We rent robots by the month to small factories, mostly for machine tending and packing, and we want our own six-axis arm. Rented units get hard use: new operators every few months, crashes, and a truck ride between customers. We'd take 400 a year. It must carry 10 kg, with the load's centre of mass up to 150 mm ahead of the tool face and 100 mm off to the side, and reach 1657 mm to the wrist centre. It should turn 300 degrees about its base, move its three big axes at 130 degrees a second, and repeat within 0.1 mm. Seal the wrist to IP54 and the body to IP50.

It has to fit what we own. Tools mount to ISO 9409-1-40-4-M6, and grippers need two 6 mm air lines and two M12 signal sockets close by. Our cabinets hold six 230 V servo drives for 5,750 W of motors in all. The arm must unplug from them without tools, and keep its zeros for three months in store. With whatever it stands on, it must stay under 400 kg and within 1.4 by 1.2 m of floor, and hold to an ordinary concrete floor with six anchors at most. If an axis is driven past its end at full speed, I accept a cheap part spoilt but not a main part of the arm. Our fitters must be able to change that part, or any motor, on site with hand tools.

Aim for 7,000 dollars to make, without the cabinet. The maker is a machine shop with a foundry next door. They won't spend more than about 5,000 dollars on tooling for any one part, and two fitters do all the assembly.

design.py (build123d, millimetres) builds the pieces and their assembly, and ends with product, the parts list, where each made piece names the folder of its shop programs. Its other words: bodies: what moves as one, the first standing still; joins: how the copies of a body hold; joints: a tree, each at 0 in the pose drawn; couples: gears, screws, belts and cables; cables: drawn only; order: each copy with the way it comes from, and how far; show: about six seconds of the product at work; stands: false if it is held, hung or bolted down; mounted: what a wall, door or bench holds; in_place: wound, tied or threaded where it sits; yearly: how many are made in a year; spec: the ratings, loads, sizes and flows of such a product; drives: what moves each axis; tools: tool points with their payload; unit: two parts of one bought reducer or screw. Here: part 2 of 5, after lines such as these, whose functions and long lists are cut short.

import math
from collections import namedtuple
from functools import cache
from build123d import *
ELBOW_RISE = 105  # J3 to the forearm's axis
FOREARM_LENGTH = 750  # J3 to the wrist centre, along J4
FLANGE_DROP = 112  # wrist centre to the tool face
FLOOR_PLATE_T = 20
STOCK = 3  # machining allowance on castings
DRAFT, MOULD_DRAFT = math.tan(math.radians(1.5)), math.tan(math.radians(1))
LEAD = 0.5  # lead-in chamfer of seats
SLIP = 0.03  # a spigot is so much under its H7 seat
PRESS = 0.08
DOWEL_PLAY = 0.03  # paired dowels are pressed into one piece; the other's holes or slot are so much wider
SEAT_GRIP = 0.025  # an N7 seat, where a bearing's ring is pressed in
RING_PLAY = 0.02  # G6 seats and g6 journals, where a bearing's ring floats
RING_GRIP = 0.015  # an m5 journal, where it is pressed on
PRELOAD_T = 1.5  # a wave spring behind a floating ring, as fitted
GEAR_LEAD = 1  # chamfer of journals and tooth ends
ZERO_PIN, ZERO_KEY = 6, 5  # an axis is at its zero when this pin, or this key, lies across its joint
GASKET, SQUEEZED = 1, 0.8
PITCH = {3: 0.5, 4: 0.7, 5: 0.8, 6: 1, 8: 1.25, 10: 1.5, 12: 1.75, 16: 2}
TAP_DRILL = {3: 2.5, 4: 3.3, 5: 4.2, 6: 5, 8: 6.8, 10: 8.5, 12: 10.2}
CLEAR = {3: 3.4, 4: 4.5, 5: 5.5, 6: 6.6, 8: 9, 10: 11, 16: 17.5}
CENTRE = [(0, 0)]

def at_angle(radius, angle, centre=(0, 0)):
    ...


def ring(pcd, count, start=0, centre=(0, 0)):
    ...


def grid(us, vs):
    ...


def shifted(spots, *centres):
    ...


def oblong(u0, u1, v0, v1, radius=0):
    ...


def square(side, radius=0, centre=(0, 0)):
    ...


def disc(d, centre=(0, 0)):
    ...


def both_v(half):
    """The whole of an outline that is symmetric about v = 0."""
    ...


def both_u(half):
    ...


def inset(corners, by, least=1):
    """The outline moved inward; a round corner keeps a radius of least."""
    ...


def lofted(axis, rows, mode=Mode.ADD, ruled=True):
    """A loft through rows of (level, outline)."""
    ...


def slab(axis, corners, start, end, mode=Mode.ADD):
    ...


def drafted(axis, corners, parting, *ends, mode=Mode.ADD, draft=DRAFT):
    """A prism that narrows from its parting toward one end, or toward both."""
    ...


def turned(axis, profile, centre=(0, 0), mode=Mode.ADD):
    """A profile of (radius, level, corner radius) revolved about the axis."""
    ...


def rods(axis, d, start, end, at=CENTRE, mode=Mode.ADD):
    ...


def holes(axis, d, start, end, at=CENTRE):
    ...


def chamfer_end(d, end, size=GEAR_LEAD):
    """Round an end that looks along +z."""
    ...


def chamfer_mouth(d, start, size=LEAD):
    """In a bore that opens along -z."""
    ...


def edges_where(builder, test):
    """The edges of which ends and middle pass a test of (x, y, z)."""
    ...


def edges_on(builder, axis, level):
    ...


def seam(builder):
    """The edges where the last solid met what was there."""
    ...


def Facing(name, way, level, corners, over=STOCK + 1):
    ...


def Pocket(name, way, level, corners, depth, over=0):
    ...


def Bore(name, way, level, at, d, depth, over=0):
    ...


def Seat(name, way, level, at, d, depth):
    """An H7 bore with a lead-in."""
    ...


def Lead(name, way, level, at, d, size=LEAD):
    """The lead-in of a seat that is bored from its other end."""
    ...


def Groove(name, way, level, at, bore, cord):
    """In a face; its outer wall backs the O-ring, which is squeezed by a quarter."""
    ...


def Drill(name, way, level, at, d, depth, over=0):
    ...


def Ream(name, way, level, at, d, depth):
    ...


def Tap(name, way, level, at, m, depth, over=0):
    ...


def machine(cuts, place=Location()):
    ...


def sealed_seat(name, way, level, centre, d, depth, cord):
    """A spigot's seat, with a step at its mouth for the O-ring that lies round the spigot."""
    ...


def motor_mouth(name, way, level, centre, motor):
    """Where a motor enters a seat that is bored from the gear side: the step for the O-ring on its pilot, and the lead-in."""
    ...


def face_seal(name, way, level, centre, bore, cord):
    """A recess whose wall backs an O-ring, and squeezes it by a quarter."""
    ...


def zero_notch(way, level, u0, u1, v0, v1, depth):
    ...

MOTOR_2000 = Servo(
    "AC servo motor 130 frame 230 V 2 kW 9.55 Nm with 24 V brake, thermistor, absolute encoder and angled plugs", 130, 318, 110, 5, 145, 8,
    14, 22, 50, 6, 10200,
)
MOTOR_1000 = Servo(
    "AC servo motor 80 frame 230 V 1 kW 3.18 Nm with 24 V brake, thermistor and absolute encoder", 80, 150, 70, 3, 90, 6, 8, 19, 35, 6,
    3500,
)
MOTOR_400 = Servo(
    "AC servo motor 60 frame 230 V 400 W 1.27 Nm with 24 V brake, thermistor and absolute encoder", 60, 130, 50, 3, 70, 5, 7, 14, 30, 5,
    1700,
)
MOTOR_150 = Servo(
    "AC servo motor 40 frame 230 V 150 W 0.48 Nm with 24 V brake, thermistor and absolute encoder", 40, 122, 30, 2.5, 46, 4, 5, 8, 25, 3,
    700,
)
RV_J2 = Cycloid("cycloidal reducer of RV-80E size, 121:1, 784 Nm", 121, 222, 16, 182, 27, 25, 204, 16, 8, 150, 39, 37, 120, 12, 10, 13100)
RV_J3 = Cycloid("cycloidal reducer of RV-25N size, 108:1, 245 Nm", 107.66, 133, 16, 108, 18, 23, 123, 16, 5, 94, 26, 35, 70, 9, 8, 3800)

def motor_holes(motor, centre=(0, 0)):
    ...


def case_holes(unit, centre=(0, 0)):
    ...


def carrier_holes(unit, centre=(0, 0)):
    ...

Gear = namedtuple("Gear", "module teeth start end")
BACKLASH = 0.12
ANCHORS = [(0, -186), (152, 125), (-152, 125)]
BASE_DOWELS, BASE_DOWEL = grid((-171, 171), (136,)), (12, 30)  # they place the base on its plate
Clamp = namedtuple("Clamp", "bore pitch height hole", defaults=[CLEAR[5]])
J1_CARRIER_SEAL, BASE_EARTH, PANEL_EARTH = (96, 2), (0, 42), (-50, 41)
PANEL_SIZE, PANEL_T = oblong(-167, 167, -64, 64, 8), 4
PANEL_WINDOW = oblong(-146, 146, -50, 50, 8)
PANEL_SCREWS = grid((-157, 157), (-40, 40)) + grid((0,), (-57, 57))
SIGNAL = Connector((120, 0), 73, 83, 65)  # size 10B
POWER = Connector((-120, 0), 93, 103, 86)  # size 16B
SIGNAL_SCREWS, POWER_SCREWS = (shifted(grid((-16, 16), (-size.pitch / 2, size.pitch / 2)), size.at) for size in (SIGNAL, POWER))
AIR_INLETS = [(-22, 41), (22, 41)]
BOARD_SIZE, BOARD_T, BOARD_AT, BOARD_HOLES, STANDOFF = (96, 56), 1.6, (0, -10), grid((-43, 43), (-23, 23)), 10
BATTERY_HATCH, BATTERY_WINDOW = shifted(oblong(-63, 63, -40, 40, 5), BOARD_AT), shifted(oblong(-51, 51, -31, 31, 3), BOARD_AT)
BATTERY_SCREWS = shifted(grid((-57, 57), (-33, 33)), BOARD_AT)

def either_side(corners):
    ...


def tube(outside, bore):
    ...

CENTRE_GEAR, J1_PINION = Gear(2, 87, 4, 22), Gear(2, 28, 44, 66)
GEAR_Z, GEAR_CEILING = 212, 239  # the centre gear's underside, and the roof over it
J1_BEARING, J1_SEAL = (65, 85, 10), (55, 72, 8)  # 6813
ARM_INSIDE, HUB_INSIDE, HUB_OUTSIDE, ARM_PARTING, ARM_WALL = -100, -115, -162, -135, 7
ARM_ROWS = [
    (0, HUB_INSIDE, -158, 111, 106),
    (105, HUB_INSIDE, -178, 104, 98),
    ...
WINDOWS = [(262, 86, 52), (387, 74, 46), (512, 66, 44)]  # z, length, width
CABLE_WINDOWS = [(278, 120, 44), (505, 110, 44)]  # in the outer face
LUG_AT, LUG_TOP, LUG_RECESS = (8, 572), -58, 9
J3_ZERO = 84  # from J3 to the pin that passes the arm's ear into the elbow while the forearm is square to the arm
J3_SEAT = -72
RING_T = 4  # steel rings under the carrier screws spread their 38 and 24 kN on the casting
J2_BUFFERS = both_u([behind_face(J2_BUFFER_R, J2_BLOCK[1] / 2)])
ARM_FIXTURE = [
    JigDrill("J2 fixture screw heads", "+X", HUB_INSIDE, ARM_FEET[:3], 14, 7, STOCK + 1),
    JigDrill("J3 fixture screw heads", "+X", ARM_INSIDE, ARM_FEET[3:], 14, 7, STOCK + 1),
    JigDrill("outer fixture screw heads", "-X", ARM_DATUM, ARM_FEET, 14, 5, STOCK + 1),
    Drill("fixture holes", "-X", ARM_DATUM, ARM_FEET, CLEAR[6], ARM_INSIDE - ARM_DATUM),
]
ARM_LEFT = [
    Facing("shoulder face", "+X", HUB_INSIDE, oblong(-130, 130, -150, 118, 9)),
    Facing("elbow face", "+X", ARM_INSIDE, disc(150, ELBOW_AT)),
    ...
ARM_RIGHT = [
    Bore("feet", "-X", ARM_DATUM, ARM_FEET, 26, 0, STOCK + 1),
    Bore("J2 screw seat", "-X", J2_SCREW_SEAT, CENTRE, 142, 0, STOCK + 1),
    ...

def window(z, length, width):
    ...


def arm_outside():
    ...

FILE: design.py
ARM_ROOM_ROWS = [
    (96, -123, -168, 95, 86),
    (182, -123, -181, 85, 74),
    (215, -107, -188, 80, 52),
    *((z, inner - ARM_WALL, outer + ARM_WALL, half - ARM_WALL, flat - 2) for z, inner, outer, half, flat in ARM_ROWS[4:7]),
    (672, -107, -158, 52, 40),
]


def arm_room(inner, outer, half, flat):
    return both_v([(inner, flat, 6), (inner - 10, half, 6), (outer + 8, half, 6), (outer, half - 13, 6)])


@cache
def arm_core():
    """The hollow of the beam, with a print through each window."""
    with BuildPart() as core:
        lofted("z", [(z, arm_room(*sizes)) for z, *sizes in ARM_ROOM_ROWS])
        for at in J2_BUFFERS:
            turned("x", [(0, -110), (14, -110), (11, HUB_INSIDE - 24, 5), (0, HUB_INSIDE - 24)], at, Mode.SUBTRACT)
        slab("x", oblong(-70, 70, LUG_AT[1] - 22, LUG_AT[1] + 28), ARM_INSIDE - 14, ARM_INSIDE, Mode.SUBTRACT)  # a thicker wall under the lug
        for size in WINDOWS:
            drafted("x", window(*size), ARM_INSIDE - 10, ARM_INSIDE + 25)
        for size in CABLE_WINDOWS:
            drafted("x", window(*size), -165, -220)
    return core.part


def make_lower_arm():
    with BuildPart() as arm:
        add(arm_outside())
        add(arm_core(), mode=Mode.SUBTRACT)
        machine(ARM_FIXTURE + ARM_RIGHT + ARM_LEFT)
    return arm.part


# ---------------------------------------------------------------- elbow housing and motor cover
ELBOW_HALF, ELBOW_JOINT, ELBOW_WALL, J3_MOTOR_SEAT = 95, -95, 6, 30
ELBOW_SIDE = [
    (ELBOW_JOINT - STOCK - 2, 230), (ELBOW_JOINT - STOCK - 2, -45), (-64, -52, 0), (-64, -131, 0), (76, -131, 30), (144, -68, 30),
    (147, 30, 60), (172, 88, 30), (163, 230),
]
ELBOW_END = both_u([(ELBOW_HALF, -150, 0), (ELBOW_HALF, 207, 22), (0, 212, 400)])
COVER_FACE, COLLAR_TOP, COVER_END, COVER_WALL = ELBOW_HALF + 2, 140, 246, 4
COLLAR = [(-57, 91, 20), (-57, -128, 14), (73, -128, 28), (132, -68, 28), (134, 91, 22)]
COVER_SCREWS = [(-44, 77), (-45, -116), (120, 77), (97, -78)]
COVER_WINDOW = [(-47, 56, 12), (-47, -96, 12), (-24, -118, 12), (58, -118, 12), (122, -20, 30), (123, 55, 12), (98, 80, 12), (-22, 80, 12)]
CASE_BOLTS = both_u([(78, 87), (84, -12), (78, -130)])  # about the J4 axis
CASE_DOWELS = [(-81, 45), (81, -70)]
# The J3 buffers stand along z: one under a horn of the gear case, one under the roof of a bay that lets the arm's lug in
J3_BUFFER_X, FOLDED_BUFFER_Y, FOLDED_SEAT, STRETCHED_BUFFER_Y, STRETCHED_SEAT = -74, -154, -53, 168, 89
LUG_BAY, LUG_BAY_FLOOR = [(152, 0), (128, STRETCHED_SEAT - STOCK, 6), (200, STRETCHED_SEAT - STOCK), (200, 0)], -50
LUG_ROOF = oblong(130, 192, STRETCHED_SEAT - STOCK, STRETCHED_SEAT + 19, 3)
# A hatch in the back opens on the J4 motor's plugs and the harness clamp; nothing is fixed to it
HATCH_FACE, HATCH_T, HATCH_SIZE, HATCH_WINDOW = 175, 3, oblong(-74, 74, 112, 203, 6), oblong(-54, 54, 121, 197, 8)
HATCH_SCREWS = grid((-65, 65), (126, 192))
SIDE_FITTINGS, TOP_FITTINGS, ELBOW_TOP = grid((2,), (166, 179)), grid((-10,), (-12, 10)), 211
J3_GREASE, ELBOW_EARTH = [(0, -49)], (0, 49)  # beside the motor, under its cover
HARNESS_PLATE_SCREWS = grid((53,), (-20, 20))  # behind the motor
GLAND_AT, GLAND_FACE = (-48, -99), -60
GLAND_SCREWS = shifted(grid((-21, 21), (-19, 19)), GLAND_AT)
ELBOW_FIXTURE = [  # four case screw holes go right through
    Drill("fixture holes", "-X", J3_SEAT, [case_holes(RV_J3)[k] for k in (0, 7, 9, 14)], TAP_DRILL[5], 44),
]
ELBOW_RIGHT = [
    Bore("room for the case", "-X", -ELBOW_HALF, CENTRE, RV_J3.flange + 3, J3_SEAT + ELBOW_HALF, 1),
    *sealed_seat("J3 case", "-X", J3_SEAT, (0, 0), RV_J3.spigot, RV_J3.spigot_l + 2, 1.5),
    Seat("J3 motor seat", "-X", 10, CENTRE, MOTOR_1000.pilot, J3_MOTOR_SEAT - 10),
    Tap("case screws", "-X", J3_SEAT, case_holes(RV_J3), 5, 11),
    Ream("zero pin", "-X", -ELBOW_HALF, [(0, J3_ZERO)], ZERO_PIN, 10),
    Pocket("buffer seat", "-X", -ELBOW_HALF, oblong(140, 210, STRETCHED_SEAT - 22, STRETCHED_SEAT, 7), ELBOW_HALF + LUG_BAY_FLOOR - 1),
]
ELBOW_LEFT = [
    Facing("cover face", "+X", COVER_FACE, inset(COLLAR, -3)),
    Facing("J3 motor face", "+X", J3_MOTOR_SEAT, square(88, 10)),
    Facing("harness plate seat", "+X", J3_MOTOR_SEAT, oblong(26, 72, -40, 40, 9)),
    *motor_mouth("J3 motor", "+X", J3_MOTOR_SEAT, (0, 0), MOTOR_1000),
    Tap("harness plate screws", "+X", J3_MOTOR_SEAT, HARNESS_PLATE_SCREWS, 5, 12),
    Tap("J3 motor screws", "+X", J3_MOTOR_SEAT, motor_holes(MOTOR_1000), 6, 14),
    Bore("earth seat", "+X", J3_MOTOR_SEAT, [ELBOW_EARTH], 18, 0, STOCK + 1),
    Tap("earth screw", "+X", J3_MOTOR_SEAT, [ELBOW_EARTH], 5, 10),
    Tap("J3 grease port", "+X", J3_MOTOR_SEAT + STOCK, J3_GREASE, 8, 12),
    Drill("J3 grease way", "+X", J3_MOTOR_SEAT + STOCK, J3_GREASE, TAP_DRILL[8], 76),
    Tap("cover screws", "+X", COVER_FACE, COVER_SCREWS, 5, 12),
    Tap("holes for the user's fittings", "+X", ELBOW_HALF, SIDE_FITTINGS, 4, 9, 1),
]
ELBOW_FRONT = [
    Facing("gear case face", "-Y", ELBOW_JOINT, oblong(-100, 100, -52, 220), STOCK + 3),
    Tap("gear case bolts", "-Y", ELBOW_JOINT, shifted(CASE_BOLTS, (0, ELBOW_RISE)), 10, 20),
    Ream("dowels", "-Y", ELBOW_JOINT, shifted(CASE_DOWELS, (0, ELBOW_RISE)), 8, 12),
    Facing("gland face", "-Y", GLAND_FACE, oblong(-110, 110, -150, -58)),
    Bore("gland hole", "-Y", GLAND_FACE, [GLAND_AT], 32, 14),
    Tap("gland screws", "-Y", GLAND_FACE, GLAND_SCREWS, 4, 12),
]
ELBOW_BACK = [Facing("hatch face", "+Y", HATCH_FACE, oblong(-86, 86, 109, 215, 9)), Tap("hatch screws", "+Y", HATCH_FACE, HATCH_SCREWS, 4, 8)]
ELBOW_JIG = [
    Tap("buffer screw", "-Z", STRETCHED_SEAT, [(J3_BUFFER_X, STRETCHED_BUFFER_Y)], 6, 10),
    Tap("holes for the user's fittings", "+Z", ELBOW_TOP, TOP_FITTINGS, 4, 7, 1),
]


HATCH_SIDE, HATCH_SIDES = oblong(152, HATCH_FACE + STOCK - 1.5, 106, 204, 1), (-76, 76)


@cache
def elbow_outside():
    with BuildPart() as body:
        drafted("x", ELBOW_SIDE, 0, -ELBOW_HALF - 1, ELBOW_HALF + 1, draft=DRAFT * 0.8)
        slab("y", ELBOW_END, -200, 200, Mode.INTERSECT)
        fillet(edges_where(body, lambda x, y, z: y > 158 and z > 100 and (abs(x) > 70 or z > 200)), 14)
        turned("x", [(0, -ELBOW_HALF), (76, -ELBOW_HALF), (78, 0), (0, 0)])
        drafted("x", inset(COLLAR, -0.4), ELBOW_HALF - 16, COVER_FACE + STOCK)
        drafted("x", inset(HATCH_SIDE, -2), 0, *HATCH_SIDES)
        drafted("x", LUG_BAY, -100, LUG_BAY_FLOOR, mode=Mode.SUBTRACT)
        drafted("x", LUG_ROOF, 0, -ELBOW_HALF, draft=DRAFT * 0.8)
    return body.part


# The motor room, with prints at the front, the back and the left, and the J3 chamber in its boss
ELBOW_ROOM = [(-76, 230), (-76, -36, 6), (-51, -44, 6), (-51, -123, 6), (73, -123, 24), (136, -64, 24), (139, 31, 60), (164, 89, 24), (155, 230)]
J3_BOSS = [(0, -100), (74, -100), (74, -50, 8), (58, -32, 10), (56, J3_MOTOR_SEAT + STOCK), (0, J3_MOTOR_SEAT + STOCK)]
J3_CHAMBER = [
    (0, -130), (65, -130), (65, J3_SEAT - STOCK), (51, J3_SEAT - STOCK), (51, -42, 6), (44, -30, 6), (42, 10, 6), (31, 14),
    (31, J3_MOTOR_SEAT + STOCK), (0, J3_MOTOR_SEAT + STOCK),
]


@cache
def elbow_cores():
    with BuildPart() as room:
        slab("x", ELBOW_ROOM, -100, 100)
        slab("y", inset(ELBOW_END, ELBOW_WALL), -200, 200, Mode.INTERSECT)
        for x, z in shifted(CASE_BOLTS + CASE_DOWELS, (0, ELBOW_RISE)):  # bosses behind the flange
            slab("y", oblong(x - math.copysign(10, x), math.copysign(110, x), z - 11, z + 11 + 20 * (z > 150), 9), -80, -62, Mode.SUBTRACT)
        for y, z in COVER_SCREWS:
            rods("x", 22, COVER_FACE - 20, 100, [(y, z)], Mode.SUBTRACT)
        turned("x", J3_BOSS, mode=Mode.SUBTRACT)
        for at in HARNESS_PLATE_SCREWS:
            turned("x", [(0, 4), (9, 4, 6), (9, J3_MOTOR_SEAT + STOCK), (0, J3_MOTOR_SEAT + STOCK)], at, Mode.SUBTRACT)
        slab("x", inset(LUG_BAY, -ELBOW_WALL), -100, LUG_BAY_FLOOR + ELBOW_WALL + 1, Mode.SUBTRACT)
        slab("x", inset(LUG_ROOF, -1), -100, LUG_BAY_FLOOR + ELBOW_WALL + 1, Mode.SUBTRACT)
        # bosses keep the holes for the zero pin and the user's fittings blind
        rods("x", 22, -100, -78, [(0, J3_ZERO)], Mode.SUBTRACT)
        rods("x", 20, 79, 100, SIDE_FITTINGS, Mode.SUBTRACT)
        rods("z", 16, ELBOW_TOP - 13, ELBOW_TOP, TOP_FITTINGS, Mode.SUBTRACT)
        slab("x", oblong(-100, -20, -50, 40), -100, -56, Mode.SUBTRACT)
        slab("x", oblong(-100, -20, -4, 4), -100, J3_MOTOR_SEAT - 6, Mode.SUBTRACT)  # a rib to the front wall
        drafted("y", shifted(inset(J4_PLATE, -2.5), (0, ELBOW_RISE)), -70, -135, draft=0)
        slab("y", HATCH_WINDOW, 140, HATCH_FACE + 30)
        drafted("x", COVER_WINDOW, 70, 135, draft=DRAFT / 2)
    with BuildPart() as chamber:
        turned("x", J3_CHAMBER)
    return room.part, chamber.part


def make_elbow_housing():
    with BuildPart() as elbow:
        add(elbow_outside())
        add(elbow_cores(), mode=Mode.SUBTRACT)
        machine(ELBOW_FIXTURE + ELBOW_RIGHT + ELBOW_LEFT + ELBOW_FRONT + ELBOW_BACK + ELBOW_JIG)
    return elbow.part


COVER_RIM = COVER_FACE + SQUEEZED
COVER_ROOT = [
    (-52, 44, 3), (-52, -11, 4), (-55.5, -16, 4), (-54, -84, 4), (-22, -114, 10), (48, -114, 20), (119, -22, 40), (122, 56, 12),
    (96, 88, 12), (-20, 88, 6), (-32, 52, 3),
]
COVER_TIP = [
    (-41, 43, 5), (-42.5, -3, 4), (-46, -8, 4), (-45, -78, 8), (-33, -87, 6), (-12, -80, 14), (42, -44, 26), (64, 48, 8),
    (54, 63, 8), (-8, 66, 6), (-20, 52, 6),
]
COVER_SCREW_SEAT = COLLAR_TOP - 6
COVER_BELOW = [Facing("rim", "-X", COVER_RIM, inset(COLLAR, -8)), Drill("screw holes", "-X", COVER_RIM, COVER_SCREWS, CLEAR[5], 44)]
COVER_ABOVE = [Bore("screw seats", "+X", COLLAR_TOP, COVER_SCREWS, 10, COLLAR_TOP - COVER_SCREW_SEAT, 1)]


@cache
def motor_cover_outside():
    with BuildPart() as body:
        drafted("x", COLLAR, COVER_RIM - STOCK, COLLAR_TOP)
        fillet(edges_on(body, "x", COLLAR_TOP), 5)
        lofted("x", [(COLLAR_TOP - 10, COVER_ROOT), (COVER_END, COVER_TIP)])
        fillet(edges_on(body, "x", COVER_END), 3)
    return body.part


@cache
def motor_cover_core():
    with BuildPart() as core:
        drafted("x", inset(COVER_WINDOW, -3), COVER_RIM - STOCK, COVER_RIM - 35, COLLAR_TOP - 6)
        lofted("x", [(COLLAR_TOP - 10, inset(COVER_ROOT, COVER_WALL + 1.5, 3)), (COVER_END - COVER_WALL - 1, inset(COVER_TIP, COVER_WALL + 0.5, 3))])
    return core.part


def make_motor_cover():
    with BuildPart() as cover:
        add(motor_cover_outside())
        add(motor_cover_core(), mode=Mode.SUBTRACT)
        machine(COVER_BELOW + COVER_ABOVE)
    return cover.part


# ---------------------------------------------------------------- gear case (about the J4 axis)
CASE_FRONT, NOSE_R, NOSE_END, BOLT_SEAT = -135, 78, -258, -110
CASE_PLAN = both_u([(ELBOW_HALF, -149, 14), (ELBOW_HALF, 103, 22), (0, 110, 400)])
J4_FACE, J4_SEAT, J4_WALL = -260, -212, 12  # the forearm's root, and the reducer's seat
J4_FLANGE, J4_FLANGE_T, J4_SPIGOT, J4_PILOT, J4_HOLLOW = 142, 25, 88, 100, (36, 45)  # hollow strain-wave reducer, size 32
J4_CASE_SCREWS, J4_OUTPUT_SCREWS = ring(102, 12, 15), ring(131, 12, 15)
J4_GEAR, J4_PINION = Gear(1.5, 54, 79, 91), Gear(1.5, 27, 17, 31)
J4_GEAR_Y = -192  # the gear's front end
J4_MOTOR_AT = (0, J4_GEAR.module * (J4_GEAR.teeth + J4_PINION.teeth) / 2)
# The grease room takes in the gear's bore, as at J1. A lip seal on the slow cable tube closes it behind; in front, one O-ring
# lies outside the case screws and one round the output's pilot
J4_BEARING, J4_SEAL, J4_CASE_SEAL = (45, 58, 7), (34, 45, 7), (112, 1.5)  # 6809
J4_PLATE, J4_PLATE_T = both_u([(34, -64, 30), (66, -34, 20), (66, 58, 20), (42, 95, 8)]), 18
J4_PLATE_SCREWS, J4_PLATE_DOWELS = both_u([(52, -36), (58, 32), (39, 83)]), [(-46, 57), (46, 57)]
PAD_AT, PAD_FACE, PAD_T = (-185, 1), 79, 3
PAD_SIZE = oblong(PAD_AT[0] - 30, PAD_AT[0] + 30, PAD_AT[1] - 25, PAD_AT[1] + 25, 4)
PAD_SCREWS = shifted(grid((-24, 24), (-19, 19)), PAD_AT)
CORNER_BOLTS, (SIDE_BOLT_X, SIDE_BOLT_Z) = CASE_BOLTS[0::3] + CASE_BOLTS[2::3], CASE_BOLTS[1]
SIDE_BAY = oblong(PAD_AT[0] + 31, BOLT_SEAT, SIDE_BOLT_Z - 15, SIDE_BOLT_Z + 15, 7)
BRACKET_FACE, BRACKET_T = -197, 3
BRACKET_SCREWS = [(-2, -94), (-14, -94)]
J4_GREASE, JACK_HOLES = (-20, 95), grid((-86, 86), (-113,))
J4_OUTLET, J4_OUTLET_SEAT = (-168, -57), -66  # low on the right, across the gears from the port
HORN_SEAT = FOLDED_SEAT - ELBOW_RISE
CASE_BEHIND = [
    Facing("joint face", "+Y", ELBOW_JOINT, oblong(-100, 100, -168, 124)),
    Drill("bolt holes", "+Y", ELBOW_JOINT, CASE_BOLTS, CLEAR[10], 42),
    Ream("dowels", "+Y", ELBOW_JOINT, CASE_DOWELS, 8 + DOWEL_PLAY, 10),
    Bore("screw seat", "+Y", J4_SEAT + J4_WALL, CENTRE, 112, 0, STOCK + 1),
    Seat("J4 case seat", "+Y", J4_SEAT + J4_WALL, CENTRE, J4_SPIGOT, J4_WALL + STOCK + 1),  # in one holding with the motor plate's dowels
    Tap("motor plate screws", "+Y", ELBOW_JOINT, J4_PLATE_SCREWS, 4, 14),
    Ream("motor plate dowels", "+Y", ELBOW_JOINT, J4_PLATE_DOWELS, 4, 7),
    Tap("jacking screws", "+Y", ELBOW_JOINT, JACK_HOLES, 5, 21),
]
CASE_BEFORE = [
    Facing("nose", "-Y", NOSE_END, disc(2 * NOSE_R + 2)),
    Bore("room for the reducer", "-Y", NOSE_END, CENTRE, J4_FLANGE + 3, J4_SEAT - NOSE_END),
    Lead("J4 case seat", "-Y", J4_SEAT, CENTRE, J4_SPIGOT),
    Groove("J4 case O-ring groove", "-Y", J4_SEAT, CENTRE, *J4_CASE_SEAL),
    Drill("case screws", "-Y", J4_SEAT, J4_CASE_SCREWS, CLEAR[5], J4_WALL + 1),
    Facing("bracket face", "-Y", BRACKET_FACE, oblong(-30, 30, -150, -84)),
    Tap("bracket screws", "-Y", BRACKET_FACE, BRACKET_SCREWS, 5, 12),
    Bore("bolt seats", "-Y", CASE_FRONT, CORNER_BOLTS, 18, BOLT_SEAT - CASE_FRONT, 1),
    Bore("grease plug seat", "-Y", CASE_FRONT, [J4_GREASE], 20, 8, 1),
    Tap("grease port", "-Y", CASE_FRONT + 8, [J4_GREASE], 8, 15),
]

CASE_RIGHT = [
    Pocket("bolt bay", "-X", -ELBOW_HALF, SIDE_BAY, ELBOW_HALF - SIDE_BOLT_X + 9, 1),
    Pocket("buffer seat", "-X", -ELBOW_HALF, oblong(-190, -80, HORN_SEAT - 22, HORN_SEAT, 7), 47, 1),
    Bore("grease outlet seat", "-X", J4_OUTLET_SEAT, [J4_OUTLET], 14, 0, STOCK + 1),
    Tap("grease outlet", "-X", J4_OUTLET_SEAT, [J4_OUTLET], 8, 13),
    Drill("grease way", "-X", J4_OUTLET_SEAT, [J4_OUTLET], TAP_DRILL[8], 38),
    zero_notch("-X", -NOSE_R, NOSE_END - 6, NOSE_END + 8, -ZERO_KEY / 2, ZERO_KEY / 2, 3),
]
CASE_JIG = [Tap("buffer screw", "-Z", HORN_SEAT, [(J3_BUFFER_X, FOLDED_BUFFER_Y)], 6, 10)]
CASE_LEFT = [
    Pocket("bolt bay", "+X", ELBOW_HALF, SIDE_BAY, ELBOW_HALF - SIDE_BOLT_X + 9, 1),
    Facing("pad", "+X", PAD_FACE, oblong(-226, CASE_FRONT - 8, -34, 36), 2 * STOCK),
    Bore("inspection hole", "+X", PAD_FACE, [PAD_AT], 20, 32),
    Tap("pad screws", "+X", PAD_FACE, PAD_SCREWS, 4, 8),
]


NOSE_PROFILE = [
    (0, -120), (NOSE_R + 6, -120), (NOSE_R + 6, CASE_FRONT + 1), (NOSE_R + 1.5, CASE_FRONT - 5, 8), (NOSE_R - 1, NOSE_END - STOCK),
    (0, NOSE_END - STOCK),
]
PAD_ROWS = [(CASE_FRONT + 9, oblong(60, PAD_FACE + STOCK + 1.5, -27, 29, 3)), (-216, oblong(60, PAD_FACE + STOCK - 0.5, -25, 27, 3))]
BRACKET_BOSS_ROWS = [(CASE_FRONT + 9, oblong(-26, 26, -146, -60, 6)), (BRACKET_FACE - STOCK, oblong(-22, 10, -118, -60, 6))]
HORN_ROWS = [
    (ELBOW_JOINT + STOCK, oblong(-ELBOW_HALF + 0.5, -50, HORN_SEAT - STOCK - 1, -139.5, 3)),
    (-177, oblong(-ELBOW_HALF + 2.5, -52, HORN_SEAT - STOCK + 1, -141.5, 3)),
]
OUTLET_ROWS = [
    (y, oblong(J4_OUTLET_SEAT - proud, -36, J4_OUTLET[1] - half, J4_OUTLET[1] + half, 3))
    for y, proud, half in ((CASE_FRONT + 9, STOCK, 12), (J4_OUTLET[0] - 12, STOCK - 1.2, 10.5))
]
HORN_WEB_ROWS = [(BOLT_SEAT - 1, oblong(-66.5, -51, -150, -100, 3)), (-168, oblong(-65, -52.5, -149, -141, 3))]


@cache
def gear_case_outside():
    with BuildPart() as body:
        drafted("y", CASE_PLAN, ELBOW_JOINT + STOCK, CASE_FRONT)
        fillet(edges_on(body, "y", CASE_FRONT), 8)
        turned("y", NOSE_PROFILE)
        lofted("y", PAD_ROWS)
        lofted("y", BRACKET_BOSS_ROWS)
        fillet(edges_where(body, lambda x, y, z: abs(y - CASE_FRONT) < 0.3 and abs(math.hypot(x, z) - NOSE_R - 5) < 1.5), 4)
        for x, z in CORNER_BOLTS:  # bays for the bolt heads
            bay = oblong(x - math.copysign(14, x), math.copysign(120, x), z - (16 if z > 0 else 36), z + (36 if z > 0 else 26), 14 if z > 0 else 5)
            drafted("y", bay, CASE_FRONT - 8, BOLT_SEAT - 2, mode=Mode.SUBTRACT)
        lofted("y", HORN_ROWS)
        lofted("y", HORN_WEB_ROWS)
        lofted("y", OUTLET_ROWS)
    return body.part


# Gear chamber and the reducer's room
J4_WALL_BACK = J4_SEAT + J4_WALL + STOCK
J4_CHAMBER = [
    (0, -60), (57, -60), (57, CASE_FRONT), (68, CASE_FRONT - 14, 10), (68, J4_WALL_BACK, 6), (41, J4_WALL_BACK), (41, J4_SEAT - STOCK),
    (69, J4_SEAT - STOCK), (69, -290), (0, -290),
]
J4_PINION_ROOM, APRON_POCKET = oblong(-30, 30, 30, 90, 24), oblong(-57, 57, -140, -72, 14)
J4_GREASE_WAY = oblong(-28, -12, 70, 100, 7)


@cache
def gear_case_core():
    with BuildPart() as core:
        turned("y", J4_CHAMBER)
        slab("y", J4_PINION_ROOM, -60, -125)
        slab("y", J4_GREASE_WAY, CASE_FRONT + 20, ELBOW_JOINT - 8)
        slab("y", APRON_POCKET, -60, -127)
        drafted("y", oblong(-72, 72, -144, 96, 20), ELBOW_JOINT + STOCK, -60)
    return core.part


def make_gear_case():
    with BuildPart() as case:
        add(gear_case_outside())
        add(gear_case_core(), mode=Mode.SUBTRACT)
        machine(CASE_BEHIND + CASE_BEFORE + CASE_LEFT + CASE_RIGHT + CASE_JIG)
    return case.part


# ---------------------------------------------------------------- forearm (about the wrist centre)
ROOT, TUBE_R, FORK_ROOT = FOREARM_LENGTH + J4_FACE, 48.5, 120
LEFT_CHEEK, RIGHT_CHEEK = (48, 94), (-58, -79)  # inner and outer faces
BELT_SIDE = [(-55.5, 0, 0), *both_v([(-54, 49, 6), (-8, 66, 80), (164, 70, 170), (239, 43, 70), (271, 0, 42)])]
CABLE_SIDE = both_v([(-45.5, 42, 45), (150, 62, 150), (226, 44, 50), (254, 0, 36)])
RIM = 10
BELT_COVER_SCREWS = both_v([(-48, 45), (40, 62), (127, 64), (206, 50), (256, 0)])
CABLE_COVER_SCREWS = [(-41, 0), *both_v([(20, 44), (130, 55), (205, 44), (242, 0)])]
J5_SEAT, J5_FACE, J5_FLANGE, J5_HOUSING, J5_OUTPUT = 62, 40, 93, 72, 56  # strain-wave reducer, size 20
J5_CASE_SCREWS, J5_OUTPUT_SCREWS = ring(82, 8, 22.5), ring(32, 8, 22.5)
BELT_PITCH, BELT_TEETH, PULLEY_TEETH, BELT_WIDTH, BELT_X = 3, 163, 48, 9, 82.5  # 489-3M-9: it pulls 75 N at J5's peak and bears 100
J5_MOTOR_AT = (BELT_PITCH * (BELT_TEETH - PULLEY_TEETH) / 2, 0)
J5_PLATE_SCREWS = both_v([(127, 36), (226, 14)])  # all clear of the belt, which is taut when they are tightened
ANVIL_AT, ANVIL_GRIP = (88, 0), 8  # the tensioner pushes on this pin, which the belt cover keeps in its hole
TRUNNION_SEAT, TRUNNION, TRUNNION_SCREWS = -64, 52, ring(63, 4, 45)
J5_BEARING, J5_SEAL = (50, 65, 7), (50, 65, 7)  # 6810
USER_FACE, USER_SIZE, USER_T = 77, oblong(-14, 54, 126, 198, 5), 4
USER_WINDOW = oblong(-3, 43, 137, 187, 9)
USER_SCREWS = grid((-8, 48), (132, 192))
J4_TUBE_SEAT, J4_TUBE_GRIP, FOREARM_EARTH, LEAD_CLIP_AT = 34, 24, (127, -36), (127, 34)
# Two clamps on J4's axis, one in the elbow and one here, grip the sleeved harness, so that no plug feels its twist
J4_CLAMP, ELBOW_CLAMP_AT, FOREARM_CLAMP_AT, FOREARM_CLAMP_SEAT = Clamp(18, 44, J3_MOTOR_SEAT, 5), (98, ELBOW_RISE), (278, 0), -48
ELBOW_CLAMP_SCREWS, FOREARM_CLAMP_SCREWS = (ring(J4_CLAMP.pitch, 2, 90, at) for at in (ELBOW_CLAMP_AT, FOREARM_CLAMP_AT))
J5_ZERO_FLOOR = 43  # the notches in cheek and barrel line up while the flange hangs square to the forearm
# y, right, left, half height, corner radius
FORK_ROWS = [
    (100, -70, 82, 73, 20), (150, -70, 82, 74, 22), (200, -68, 78, 69, 30), (245, -62, 68, 60, 42), (285, -52, 54, 51, 46),
    (320, -44, 44, 44, 42),
]
FORK_ROOM_ROWS = [
    (133, -57, 48, 66, 16), (165, -57, 48, 67, 16), (200, -57, 48, 63, 24), (245, -54, 48, 53, 36), (285, -45, 46, 44, 40),
    (320, -38, 38, 38, 36),
]
TUBE_PROFILE = [(0, 270), (TUBE_R, 270), (TUBE_R, ROOT - 34, 14), (NOSE_R - 1, ROOT - 13, 8), (NOSE_R - 1, ROOT + 2 * STOCK), (0, ROOT + 2 * STOCK)]
TUBE_ROOM = [
    (0, 280), (TUBE_R - 6, 280), (TUBE_R - 6, ROOT - 22, 8), (25, ROOT - 22, 4), (24, ROOT - 10 - J4_TUBE_GRIP, 2),
    (13, ROOT - 10 - J4_TUBE_GRIP), (13, ROOT + 40), (0, ROOT + 40),
]
MOTOR_WINDOW, CABLE_WINDOW = oblong(137, 219, -37, 37, 8), oblong(140, 222, -28, 28, 14)  # in the cheeks
FOREARM_LEFT = [
    Facing("belt cover face", "+X", LEFT_CHEEK[1], inset(BELT_SIDE, -3), STOCK + 2),
    Pocket("belt room", "+X", LEFT_CHEEK[1], inset(BELT_SIDE, RIM, 10), LEFT_CHEEK[1] - J5_SEAT),
    Bore("room for the case", "+X", LEFT_CHEEK[1], CENTRE, J5_FLANGE + 2, LEFT_CHEEK[1] - J5_SEAT),
    Seat("J5 case seat", "+X", J5_SEAT, CENTRE, J5_HOUSING, 16),
    Tap("case screws", "+X", J5_SEAT, J5_CASE_SCREWS, 4, 9),
    Tap("motor plate screws", "+X", J5_SEAT, J5_PLATE_SCREWS, 5, 10),
    Ream("tensioner's anvil", "+X", J5_SEAT, [ANVIL_AT], 8, ANVIL_GRIP),
    Tap("belt cover screws", "+X", LEFT_CHEEK[1], BELT_COVER_SCREWS, 3, 8),
]
FOREARM_RIGHT = [
    Facing("cable cover face", "-X", RIGHT_CHEEK[1], inset(CABLE_SIDE, -3), STOCK + 2),
    Pocket("cable room", "-X", RIGHT_CHEEK[1], inset(CABLE_SIDE, RIM - 1, 10), TRUNNION_SEAT - RIGHT_CHEEK[1]),
    Seat("trunnion seat", "-X", TRUNNION_SEAT, CENTRE, TRUNNION, 8),
    Tap("trunnion screws", "-X", TRUNNION_SEAT, TRUNNION_SCREWS, 4, 8),
    Tap("earth screw", "-X", TRUNNION_SEAT, [FOREARM_EARTH], 5, 10),
    Tap("lead clip screw", "-X", TRUNNION_SEAT, [LEAD_CLIP_AT], 4, 9),
    Bore("harness clamp screw seats", "-X", FOREARM_CLAMP_SEAT, FOREARM_CLAMP_SCREWS, 11, 0, 8),
    Drill("harness clamp screws", "-X", FOREARM_CLAMP_SEAT, FOREARM_CLAMP_SCREWS, CLEAR[5], 1 - FOREARM_CLAMP_SEAT - J4_CLAMP.height),
    zero_notch("-X", -NOSE_R, ROOT - 8, ROOT + 12, -ZERO_KEY / 2, ZERO_KEY / 2, 3),
    Tap("cable cover screws", "-X", RIGHT_CHEEK[1], CABLE_COVER_SCREWS, 3, 8),
]
FOREARM_ABOVE = [
    Facing("user plate face", "+Z", USER_FACE, inset(USER_SIZE, -3)),
    Pocket("user window", "+Z", USER_FACE, USER_WINDOW, 16),
    Tap("user plate screws", "+Z", USER_FACE, USER_SCREWS, 4, 8),
    zero_notch("+Z", J5_ZERO_FLOOR + 5, RIGHT_CHEEK[0] - 8, RIGHT_CHEEK[0] + 6, -ZERO_KEY / 2, ZERO_KEY / 2, 5),
]
FOREARM_BEHIND = [
    Facing("root face", "+Y", ROOT, disc(2 * NOSE_R + 2), STOCK + 3),
    *sealed_seat("J4 output", "+Y", ROOT, (0, 0), J4_PILOT, 6, 1.5),
    Seat("cable tube seat", "+Y", ROOT - 6, CENTRE, J4_TUBE_SEAT, J4_TUBE_GRIP),
    Bore("cable way", "+Y", ROOT - 6 - J4_TUBE_GRIP, CENTRE, J4_TUBE_SEAT - 4, 6),
    Tap("J4 output screws", "+Y", ROOT, J4_OUTPUT_SCREWS, 5, 12),
]


def fork_loft(rows):
    lofted("y", [(y, oblong(right, left, -half, half, r)) for y, right, left, half, r in rows], ruled=False)


@cache
def forearm_outside():
    with BuildPart() as body:
        fork_loft(FORK_ROWS)
        slab("x", BELT_SIDE, 38, LEFT_CHEEK[1] + 2 * STOCK)
        slab("x", CABLE_SIDE, RIGHT_CHEEK[1] - 2 * STOCK, -36)
        drafted("z", oblong(RIGHT_CHEEK[0], LEFT_CHEEK[0], -90, FORK_ROOT, 10), 0, -90, 90, mode=Mode.SUBTRACT, draft=-DRAFT * 0.8)
        turned("y", TUBE_PROFILE)
        drafted("z", inset(USER_SIZE, -2), 60, USER_FACE + STOCK)
        drafted("z", inset(oblong(RIGHT_CHEEK[1], LEFT_CHEEK[1], -100, ROOT), -STOCK - 1), 0, -90, 90, mode=Mode.INTERSECT, draft=DRAFT * 0.8)
        # the cheeks blend into the fork's root
        fillet(edges_where(body, lambda x, y, z: (62 < x < 76 or -71 < x < -61) and FORK_ROWS[0][0] - 1 < y < FORK_ROWS[4][0]), 5)
    return body.part


@cache
def forearm_core():
    """Motor room and tube, with prints through both cheeks and the root"""
    with BuildPart() as core:
        fork_loft(FORK_ROOM_ROWS)
        turned("y", TUBE_ROOM)
        rods("x", 16, RIGHT_CHEEK[0], -J4_CLAMP.height, FOREARM_CLAMP_SCREWS, Mode.SUBTRACT)
        slab("x", MOTOR_WINDOW, 30, 70)
        slab("x", inset(BELT_SIDE, RIM + 2.5, 10), J5_SEAT + 2.5, LEFT_CHEEK[1] + 30)
        slab("x", CABLE_WINDOW, -70, -40)
        slab("x", inset(CABLE_SIDE, RIM + 1.5, 10), RIGHT_CHEEK[1] - 30, TRUNNION_SEAT - 2.5)
    return core.part


def make_forearm():
    with BuildPart() as forearm:
        add(forearm_outside())
        add(forearm_core(), mode=Mode.SUBTRACT)
        machine(FOREARM_LEFT + FOREARM_RIGHT + FOREARM_ABOVE + FOREARM_BEHIND)
    return forearm.part


# ---------------------------------------------------------------- wrist body and cap
BARREL_R, BARREL, COLUMN_R = 46, (-52, 46), 44
WRIST_TOP, WRIST_BOTTOM, CAP_TOP, J6_MOTOR_SEAT, J5_SCREW_SEAT = 56, -72, 95, -48, 30
WRIST_PLAN = both_u([(0, -43, 0), (37, -42, 16), (37, 61, 12), (0, 62, 0)])
WRIST_ROOM = both_u([(7, -36, 6), (30, -12, 6), (30, 34, 6), (9, 55, 6)])
CAP_SCREWS = both_u([(27, -31), (27, 51)])
J6_CASE, J6_SEAT, J6_CASE_END, J6_FACE = 70, -69, -98, -100  # flat strain-wave reducer, size 20
J6_CASE_SCREWS, J6_OUTPUT_SCREWS = ring(62, 8, 22.5), ring(17, 6)
J6_DOWEL, J6_CASE_SEAL = [(0, 19.5)], (50, 1.5)
J6_DOWEL_D, J6_DOWEL_PROUD, J6_DOWEL_PRESS = 5, 5, 0.02  # it stands so far out of the flange's back, in a hole that is so much under
WRIST_LEFT = [
    Facing("barrel end", "+X", BARREL[1], disc(2 * BARREL_R + 2)),
    Seat("J5 output seat", "+X", BARREL[1], CENTRE, J5_OUTPUT, BARREL[1] - J5_FACE),
    Drill("J5 output screws", "+X", J5_FACE, J5_OUTPUT_SCREWS, CLEAR[5], 14),
]
WRIST_RIGHT = [
    Facing("barrel end", "-X", BARREL[0], disc(2 * BARREL_R + 2)),
    Seat("bearing and seal seat", "-X", BARREL[0], CENTRE, J5_BEARING[1] - SEAT_GRIP, J5_BEARING[2] + J5_SEAL[2]),
    Bore("cable way", "-X", BARREL[0] + J5_BEARING[2] + J5_SEAL[2], CENTRE, 59, 36),
    Bore("J5 screw seat", "-X", J5_SCREW_SEAT, CENTRE, 44, 0, 12),
]
WRIST_ABOVE = [
    Facing("cap face", "+Z", WRIST_TOP, inset(WRIST_PLAN, -3), STOCK + 2),
    Bore("J6 motor face", "+Z", J6_MOTOR_SEAT, CENTRE, 56, 0, STOCK + 1),
    *motor_mouth("J6 motor", "+Z", J6_MOTOR_SEAT, (0, 0), MOTOR_150),
    Tap("cap screws", "+Z", WRIST_TOP, CAP_SCREWS, 4, 10),
    Tap("J6 motor screws", "+Z", J6_MOTOR_SEAT, motor_holes(MOTOR_150), 4, 9),
    zero_notch("+Z", J5_ZERO_FLOOR + 5, BARREL[0] - 8, BARREL[0] + 6, -ZERO_KEY / 2, ZERO_KEY / 2, 5),
]
WRIST_BELOW = [
    Facing("bottom", "-Z", WRIST_BOTTOM, disc(2 * COLUMN_R + 4), STOCK + 2),
    Seat("J6 case seat", "-Z", WRIST_BOTTOM, CENTRE, J6_CASE, J6_SEAT - WRIST_BOTTOM),
    face_seal("J6 case", "-Z", J6_SEAT, (0, 0), *J6_CASE_SEAL),
    Seat("J6 motor seat", "-Z", J6_SEAT + 0.75 * J6_CASE_SEAL[1], CENTRE, MOTOR_150.pilot, J6_MOTOR_SEAT - J6_SEAT),
    Tap("J6 case screws", "-Z", J6_SEAT, J6_CASE_SCREWS, 3, 8),
    zero_notch("-Z", WRIST_BOTTOM, -ZERO_KEY / 2, ZERO_KEY / 2, -COLUMN_R - 6, 4 - COLUMN_R, 2),  # in line with the marks on J6's case and flange
]


BARREL_PROFILE = [
    (0, BARREL[0] - STOCK), (BARREL_R - 1, BARREL[0] - STOCK), (BARREL_R + 1, 0), (BARREL_R - 0.8, BARREL[1] + STOCK),
    (0, BARREL[1] + STOCK),
]
COLUMN_PROFILE = [
    (0, WRIST_BOTTOM - STOCK - 2), (COLUMN_R + 0.4, WRIST_BOTTOM - STOCK - 2), (COLUMN_R - 3.5, WRIST_BOTTOM + 16, 40), (COLUMN_R - 5, 0),
    (0, 0),
]


@cache
def wrist_outside():
    with BuildPart() as body:
        turned("x", BARREL_PROFILE)
        turned("z", COLUMN_PROFILE)
        fillet(seam(body), 5)
        waist = [(x, y if y < 0 else y - 20, r) for x, y, r in WRIST_PLAN]
        lofted("z", [(0, waist), (34, WRIST_PLAN), (WRIST_TOP + STOCK + 2, WRIST_PLAN)])
        drafted("x", oblong(-70, 70, WRIST_BOTTOM - STOCK - 1, WRIST_TOP + STOCK + 1), 0, -60, 60, mode=Mode.INTERSECT)
    return body.part


@cache
def wrist_core():
    """The motor's room"""
    with BuildPart() as core:
        turned("z", [(0, -100), (12, -100), (12, J6_MOTOR_SEAT + STOCK), (29, J6_MOTOR_SEAT + STOCK), (29, WRIST_TOP + 30), (0, WRIST_TOP + 30)])
        lofted("z", [(6, [(x * 0.8, y * (0.7 if y < 0 else 0.5), r) for x, y, r in WRIST_ROOM]), (36, WRIST_ROOM), (WRIST_TOP + 30, WRIST_ROOM)])
        turned("x", [(0, -80), (25.5, -80), (26.5, 0), (0, 0)])
    return core.part


def make_wrist_body():
    with BuildPart() as wrist:
        add(wrist_outside())
        add(wrist_core(), mode=Mode.SUBTRACT)
        machine(WRIST_LEFT + WRIST_RIGHT + WRIST_ABOVE + WRIST_BELOW)
    return wrist.part


CAP_SCREW_SEAT, CAP_BAYS = 66, either_side(oblong(21.5, 55, -60, -25.5, 5))
CAP_BELOW = [Facing("rim", "-Z", WRIST_TOP, inset(WRIST_PLAN, -8)), Drill("screw holes", "-Z", WRIST_TOP, CAP_SCREWS, CLEAR[4], 14)]
CAP_ABOVE = [
    *(Pocket("screw bay", "+Z", CAP_TOP, bay, CAP_TOP - CAP_SCREW_SEAT) for bay in CAP_BAYS),
    Bore("screw seats", "+Z", CAP_TOP, CAP_SCREWS[1:3], 8, CAP_TOP - CAP_SCREW_SEAT, 1),
]


@cache
def wrist_cap_outside():
    with BuildPart() as body:
        drafted("z", WRIST_PLAN, WRIST_TOP - STOCK, CAP_TOP)
        fillet(edges_on(body, "z", CAP_TOP), 4)
        for bay in CAP_BAYS:
            drafted("z", inset(bay, 2), CAP_TOP + 1, CAP_SCREW_SEAT + 2, mode=Mode.SUBTRACT)
    return body.part


@cache
def wrist_cap_core():
    with BuildPart() as core:
        drafted("z", WRIST_ROOM, WRIST_TOP - STOCK, WRIST_TOP - 25, CAP_TOP - 6)
        fillet(edges_on(core, "z", CAP_TOP - 6), 3)
    return core.part


def make_wrist_cap():
    with BuildPart() as cap:
        add(wrist_cap_outside())
        add(wrist_cap_core(), mode=Mode.SUBTRACT)
        machine(CAP_BELOW + CAP_ABOVE)
    return cap.part


def tooth_outline(gear):
    """Involute teeth of 20 degrees, the first one on +x."""
    pitch = gear.module * gear.teeth / 2
    foot, root, tip = pitch * math.cos(math.radians(20)), pitch - 1.25 * gear.module, pitch + gear.module
    involute = lambda r: math.degrees(math.sqrt(max(r / foot, 1) ** 2 - 1) - math.acos(min(foot / r, 1)))
    half = lambda r: math.degrees((math.pi * gear.module / 2 - BACKLASH) / (2 * pitch)) + involute(pitch) - involute(r)
    radii, step, edges = [root + (tip - root) * k / 5 for k in range(6)], 360 / gear.teeth, []
    for k in range(gear.teeth):
        spot = lambda r, angle: (*at_angle(r, k * step + angle), gear.start)
        edges += [
            Edge.make_spline([spot(r, -half(r)) for r in radii]),
            Edge.make_three_point_arc(spot(tip, -half(tip)), spot(tip, 0), spot(tip, half(tip))),
            Edge.make_spline([spot(r, half(r)) for r in radii[::-1]]),
            Edge.make_three_point_arc(spot(root, half(root)), spot(root, step / 2), spot(root, step - half(root))),
        ]
    return Face(Wire(edges))


def tip_d(gear):
    return gear.module * (gear.teeth + 2)


def add_teeth(gear):
    extrude(tooth_outline(gear), gear.end - gear.start, (0, 0, 1))
    chamfer_end(tip_d(gear), gear.end)


def keyway_depth(motor):
    """From the axis, to DIN 6885."""
    return motor.shaft / 2 + {3: 1.4, 5: 2.3, 6: 2.8}[motor.key]


def cut_keyed_bore(motor, start, end):
    holes("z", motor.shaft, start, end)
    chamfer_mouth(motor.shaft, start)
    slab("z", oblong(0, keyway_depth(motor), -motor.key / 2, motor.key / 2), start, end, Mode.SUBTRACT)


def pinion_hub(motor):
    """Diameter, and where it bears on the shaft's collar."""
    return 1.8 * motor.shaft // 2 * 2, motor.pilot_h + 2


def pinion(gear, motor):
    with BuildPart() as wheel:
        rods("z", *pinion_hub(motor), gear.start)
        add_teeth(gear)
        cut_keyed_bore(motor, pinion_hub(motor)[1], gear.end)
    return wheel.part


def make_j1_pinion():
    return pinion(J1_PINION, MOTOR_2000)


def make_j4_pinion():
    return pinion(J4_PINION, MOTOR_400)


SLEEVE_FLANGE, SLEEVE_BORE, SLEEVE_SCREWS, SLEEVE_RECESS, GEAR_SCREW_SEAT = 96, 58, ring(83, 6, 30), 3, 14  # the J1 reducer's input
GEAR_HUB = [
    (110, 0, CENTRE_GEAR.start), (70, CENTRE_GEAR.end, GEAR_CEILING - GEAR_Z),
    (J1_BEARING[0] + RING_GRIP, GEAR_CEILING - GEAR_Z, GEAR_CEILING - GEAR_Z + J1_BEARING[2]),
]
CENTRE_GEAR_HOLES = [
    Bore("screw seats", "+Z", CENTRE_GEAR.end, SLEEVE_SCREWS, 9.5, CENTRE_GEAR.end - GEAR_SCREW_SEAT),
    Drill("screw holes", "+Z", GEAR_SCREW_SEAT, SLEEVE_SCREWS, CLEAR[5], 15),
    Drill("grease and weight", "+Z", CENTRE_GEAR.end, ring(134, 8), 20, 19),
]


def make_centre_gear():
    with BuildPart() as wheel:
        add_teeth(CENTRE_GEAR)
        for step in GEAR_HUB:
            rods("z", *step)
        holes("z", SLEEVE_BORE, 0, GEAR_HUB[-1][2])
        holes("z", SLEEVE_FLANGE, 0, SLEEVE_RECESS)
        chamfer_mouth(SLEEVE_FLANGE, 0)
        chamfer_end(GEAR_HUB[-1][0], GEAR_HUB[-1][2])
        machine(CENTRE_GEAR_HOLES)
    return wheel.part


J4_JOURNAL = ELBOW_JOINT - J4_GEAR_Y
J4_HUB = [(58, 0, J4_GEAR.start), (48, J4_GEAR.end, J4_JOURNAL), (J4_BEARING[0] + RING_GRIP, J4_JOURNAL, J4_JOURNAL + J4_BEARING[2])]
# The gear rests on the reducer's input in front and on its bearing behind, and the wave spring holds it on the input's end.
# Nothing locks the short socket, so the bearing may lie 0.2 off the input's axis. A key takes J4's peak, 6.2 Nm, at 17 MPa.
J4_GEAR_BORE, J4_SOCKET, J4_RELIEF = 37, 18, (50, 15)  # the relief frees broach and grinding wheel: diameter, from
J4_KEY, J4_KEYWAY = (6, 16), J4_HOLLOW[1] / 2 + 1.6  # low key DIN 6885-3, 6 x 4 x 16


def make_j4_gear():
    with BuildPart() as wheel:
        add_teeth(J4_GEAR)
        for step in J4_HUB:
            rods("z", *step)
        holes("z", J4_GEAR_BORE, 0, J4_HUB[-1][2])
        holes("z", J4_HOLLOW[1], 0, J4_SOCKET)
        chamfer_mouth(J4_HOLLOW[1], 0, GEAR_LEAD)
        chamfer_end(J4_HUB[-1][0], J4_HUB[-1][2])
        holes("z", *J4_RELIEF, J4_SOCKET)
        slab("z", oblong(0, J4_KEYWAY, -J4_KEY[0] / 2, J4_KEY[0] / 2), 0, J4_RELIEF[1], Mode.SUBTRACT)
    return wheel.part


# ---------------------------------------------------------------- turned and milled pieces
J4_TUBE_BORE, J4_TUBE_LENGTH, J4_SEAL_TRACK = 28, 196, 176
J4_TUBE_OUTSIDE = [
    (J4_TUBE_SEAT / 2 - 0.4, -J4_TUBE_GRIP), ((J4_TUBE_SEAT + PRESS) / 2, 1.5 - J4_TUBE_GRIP), ((J4_TUBE_SEAT + PRESS) / 2, 1), (17.5, 1),
    (17.5, J4_SEAL_TRACK - 1), (J4_SEAL[0] / 2, J4_SEAL_TRACK), (J4_SEAL[0] / 2, J4_TUBE_LENGTH - 3), (J4_SEAL[0] / 2 - 1, J4_TUBE_LENGTH),
]


def make_j4_cable_tube():
    return tube(J4_TUBE_OUTSIDE, J4_TUBE_BORE)


TRUNNION_FLANGE, TRUNNION_T, TRUNNION_BORE = 72, 5, 42
TRUNNION_LENGTH = BARREL[0] + J5_BEARING[2] + J5_SEAL[2] - TRUNNION_SEAT
# The trunnion centres itself in the bearing before its screws are tightened, so J5 is aligned by the reducer's seat alone.
TRUNNION_FLOAT, TRUNNION_JOURNAL = 0.4, J5_BEARING[0] - RING_PLAY
TRUNNION_OUTSIDE = [
    (TRUNNION_FLANGE / 2, -TRUNNION_T), (TRUNNION_FLANGE / 2, 0), ((TRUNNION - TRUNNION_FLOAT) / 2, 0), ((TRUNNION - TRUNNION_FLOAT) / 2, 6),
    (TRUNNION_JOURNAL / 2, 7), (TRUNNION_JOURNAL / 2, TRUNNION_LENGTH - 2), (TRUNNION_JOURNAL / 2 - 1, TRUNNION_LENGTH),
]


def make_trunnion():
    with BuildPart() as trunnion:
        add(tube(TRUNNION_OUTSIDE, TRUNNION_BORE))
        holes("z", CLEAR[4], -TRUNNION_T, 0, TRUNNION_SCREWS)
    return trunnion.part


# Tool flange to ISO 9409-1-40-4-M6: spigot 50 h7, recess 25 H7, pin holes 6 H7.
# Its pilot bottoms in the reducer's output, so that the screws clamp solid metal, and a dowel clocks it.
# The dowel is pressed into the flange on the bench and slides into the output, so no press loads the reducer's bearing.
FLANGE_T, FLANGE_D, FLANGE_SPIGOT, FLANGE_RECESS, FLANGE_PCD, FLANGE_WEB, FLANGE_PILOT = FLANGE_DROP + J6_FACE, 54, 50, 25, 40, 2, (30, 3)
FLANGE_OUTSIDE = [
    ((FLANGE_PILOT[0] - SLIP) / 2 - LEAD, -FLANGE_PILOT[1]), ((FLANGE_PILOT[0] - SLIP) / 2, LEAD - FLANGE_PILOT[1]),
    ((FLANGE_PILOT[0] - SLIP) / 2, 0), (FLANGE_D / 2, 0), (FLANGE_D / 2, 6), (FLANGE_SPIGOT / 2, 6), (FLANGE_SPIGOT / 2, FLANGE_T - LEAD),
    (FLANGE_SPIGOT / 2 - LEAD, FLANGE_T),
]
FLANGE_INSIDE = [
    (FLANGE_RECESS / 2 + LEAD, FLANGE_T), (FLANGE_RECESS / 2, FLANGE_T - LEAD), (FLANGE_RECESS / 2, FLANGE_WEB), (4, FLANGE_WEB),
    (4, -FLANGE_PILOT[1]),
]
FLANGE_HOLES = [
    Tap("tool screws", "+Z", FLANGE_T, ring(FLANGE_PCD, 4, 45), 6, FLANGE_T + 2.5),
    Ream("tool pins", "+Z", FLANGE_T, ring(FLANGE_PCD, 2), 6, FLANGE_T + 1),
    Ream("dowel", "+Z", FLANGE_T, J6_DOWEL, J6_DOWEL_D - J6_DOWEL_PRESS, FLANGE_T + 1),
    Drill("screw holes", "+Z", FLANGE_WEB, J6_OUTPUT_SCREWS, CLEAR[4], 6),
]
ZERO_MARK = 3
FLANGE_MARK = [Drill("zero mark", "+Y", FLANGE_D / 2, [(0, 3)], ZERO_MARK, 1.5)]


def make_tool_flange():
    with BuildPart() as flange:
        turned("z", FLANGE_OUTSIDE + FLANGE_INSIDE)
        machine(FLANGE_HOLES + FLANGE_MARK)
    return flange.part


J4_PLATE_BACK, J4_MOTOR_WALL = ELBOW_JOINT + J4_PLATE_T, 12
J4_MOTOR_SEAT, J4_SPRING_SEAT = ELBOW_JOINT + J4_MOTOR_WALL, ELBOW_JOINT + J4_BEARING[2] + PRELOAD_T
J4_PLATE_HOLES = [
    Seat("bearing seat", "-Y", ELBOW_JOINT, CENTRE, J4_BEARING[1] + RING_PLAY, J4_BEARING[2] + PRELOAD_T),
    Seat("seal seat", "-Y", J4_SPRING_SEAT, CENTRE, J4_SEAL[1], J4_SEAL[2]),
    Bore("way for the cable tube", "-Y", J4_SPRING_SEAT + J4_SEAL[2], CENTRE, J4_SEAL[0] + 4, 3),
    Seat("motor seat", "-Y", ELBOW_JOINT, [J4_MOTOR_AT], MOTOR_400.pilot, J4_MOTOR_WALL + 0.5),
    Tap("motor screws", "-Y", ELBOW_JOINT, motor_holes(MOTOR_400, J4_MOTOR_AT), 5, J4_MOTOR_WALL + 2),
    Drill("screw holes", "-Y", ELBOW_JOINT, J4_PLATE_SCREWS, CLEAR[4], J4_PLATE_T + 0.5),
    Ream("dowels", "-Y", ELBOW_JOINT, J4_PLATE_DOWELS, 4 + DOWEL_PLAY, 11),  # blind, so they are shut in
]
J4_PLATE_BEHIND = [
    Pocket("motor face", "+Y", J4_PLATE_BACK, shifted(oblong(-32, 32, -32, 48, 7), J4_MOTOR_AT), J4_PLATE_T - J4_MOTOR_WALL),
    *motor_mouth("motor", "+Y", J4_MOTOR_SEAT, J4_MOTOR_AT, MOTOR_400),
]


def make_j4_motor_plate():
    with BuildPart() as plate:
        slab("y", J4_PLATE, ELBOW_JOINT, J4_PLATE_BACK)
        machine(J4_PLATE_HOLES + J4_PLATE_BEHIND)
    return plate.part


# ---------------------------------------------------------------- sheet pieces, each flat on z = 0
# holes: (diameter, places), cut by the laser; drilled: (diameter, places, pitch), made afterwards, and tapped if they have a pitch;
# reamed: (diameter, places).
Sheet = namedtuple("Sheet", "outline t holes windows drilled reamed", defaults=([], [], []))


def flat(sheet):
    with BuildPart() as plate:
        slab("z", sheet.outline, 0, sheet.t)
        for corners in sheet.windows:
            slab("z", corners, 0, sheet.t, Mode.SUBTRACT)
        for d, at, *_ in sheet.holes + sheet.drilled + sheet.reamed:
            holes("z", d, 0, sheet.t, at)
    return plate.part


FLOOR_ANCHORS = [(-560, -560), (550, -560), (-560, 370), (0, 385)]  # for M20 anchors: a full-speed stop would lift the loose plate

FLOOR_PLATE = Sheet(
    oblong(-622, 608, -620, 430, 3), FLOOR_PLATE_T, [(22, FLOOR_ANCHORS)], [], [(16, ANCHORS, PITCH[16])], [(BASE_DOWEL[0], BASE_DOWELS)],
)
CONNECTOR_PLATE = Sheet(
    PANEL_SIZE, PANEL_T, [(CLEAR[5], [*PANEL_SCREWS, PANEL_EARTH])],
    [BATTERY_WINDOW, *(shifted(oblong(-17.5, 17.5, -size.cutout / 2, size.cutout / 2, 3), size.at) for size in (SIGNAL, POWER))],
    [(4, SIGNAL_SCREWS + POWER_SCREWS + BATTERY_SCREWS, PITCH[4]), (10, AIR_INLETS, 1)],
)
BATTERY_COVER = Sheet(BATTERY_HATCH, 3, [(CLEAR[4], BATTERY_SCREWS)], [], [(4.2, shifted(BOARD_HOLES, BOARD_AT), 0)])
BATTERY_GASKET = Sheet(BATTERY_HATCH, GASKET, BATTERY_COVER.holes, [BATTERY_WINDOW])
# The harness plate stands behind the J3 motor, with the plug block and the elbow's clamp on its back.
# The plugs look through its two slots at the motor cover's window
BLOCK_AT, BLOCK_SCREWS, PLUG_COLUMNS = (89, 8), grid((0,), (-32, 32)), (-14, 14)
HARNESS_PLATE = Sheet(
    [(45, -30, 4), (60, -48, 4), (118, -48, 6), (118, 64, 10), (110, 135, 6), (86, 135, 6), (60, 64, 10), (45, 30, 4)], 4,
    [(CLEAR[5], HARNESS_PLATE_SCREWS + ELBOW_CLAMP_SCREWS), (CLEAR[4], shifted(BLOCK_SCREWS, BLOCK_AT))],
    [shifted(oblong(u - 7, u + 7, -47, 47, 2), BLOCK_AT) for u in PLUG_COLUMNS],
)
ELBOW_HATCH = Sheet(HATCH_SIZE, HATCH_T, [(CLEAR[4], HATCH_SCREWS)])
HATCH_GASKET = Sheet(HATCH_SIZE, GASKET, [(CLEAR[4], HATCH_SCREWS)], [HATCH_WINDOW])
J2_RING = Sheet(disc(140), RING_T, [(CLEAR[10], carrier_holes(RV_J2)), (98, CENTRE)])
J3_RING = Sheet(disc(87), RING_T, [(CLEAR[8], carrier_holes(RV_J3)), (52, CENTRE)])
USER_SOCKETS, USER_AIR = [(4, 150), (17, 175)], [(22, 145), (36, 158)]
BELT_COVER = Sheet(BELT_SIDE, 3, [(CLEAR[3], BELT_COVER_SCREWS)])
CABLE_COVER = Sheet(CABLE_SIDE, 3, [(CLEAR[3], CABLE_COVER_SCREWS)])
PAD_COVER = Sheet(PAD_SIZE, PAD_T, [(CLEAR[4], PAD_SCREWS)])
USER_PLATE = Sheet(USER_SIZE, USER_T, [(CLEAR[4], USER_SCREWS)], [], [(12, USER_SOCKETS, 1), (10, USER_AIR, 1)])
BELT_GASKET = Sheet(BELT_SIDE, GASKET, BELT_COVER.holes, [inset(BELT_SIDE, RIM + 2, 10)])
CABLE_GASKET = Sheet(CABLE_SIDE, GASKET, CABLE_COVER.holes, [inset(CABLE_SIDE, RIM + 1, 10)])
MOTOR_GASKET = Sheet(COLLAR, GASKET, [(CLEAR[5], COVER_SCREWS)], [inset(COVER_WINDOW, -1)])
CONNECTOR_GASKET = Sheet(PANEL_SIZE, GASKET, [(CLEAR[5], PANEL_SCREWS)], [PANEL_WINDOW])
PAD_GASKET = Sheet(PAD_SIZE, GASKET, [*PAD_COVER.holes, (30, [PAD_AT])])
USER_GASKET = Sheet(USER_SIZE, GASKET, USER_PLATE.holes, [USER_WINDOW])
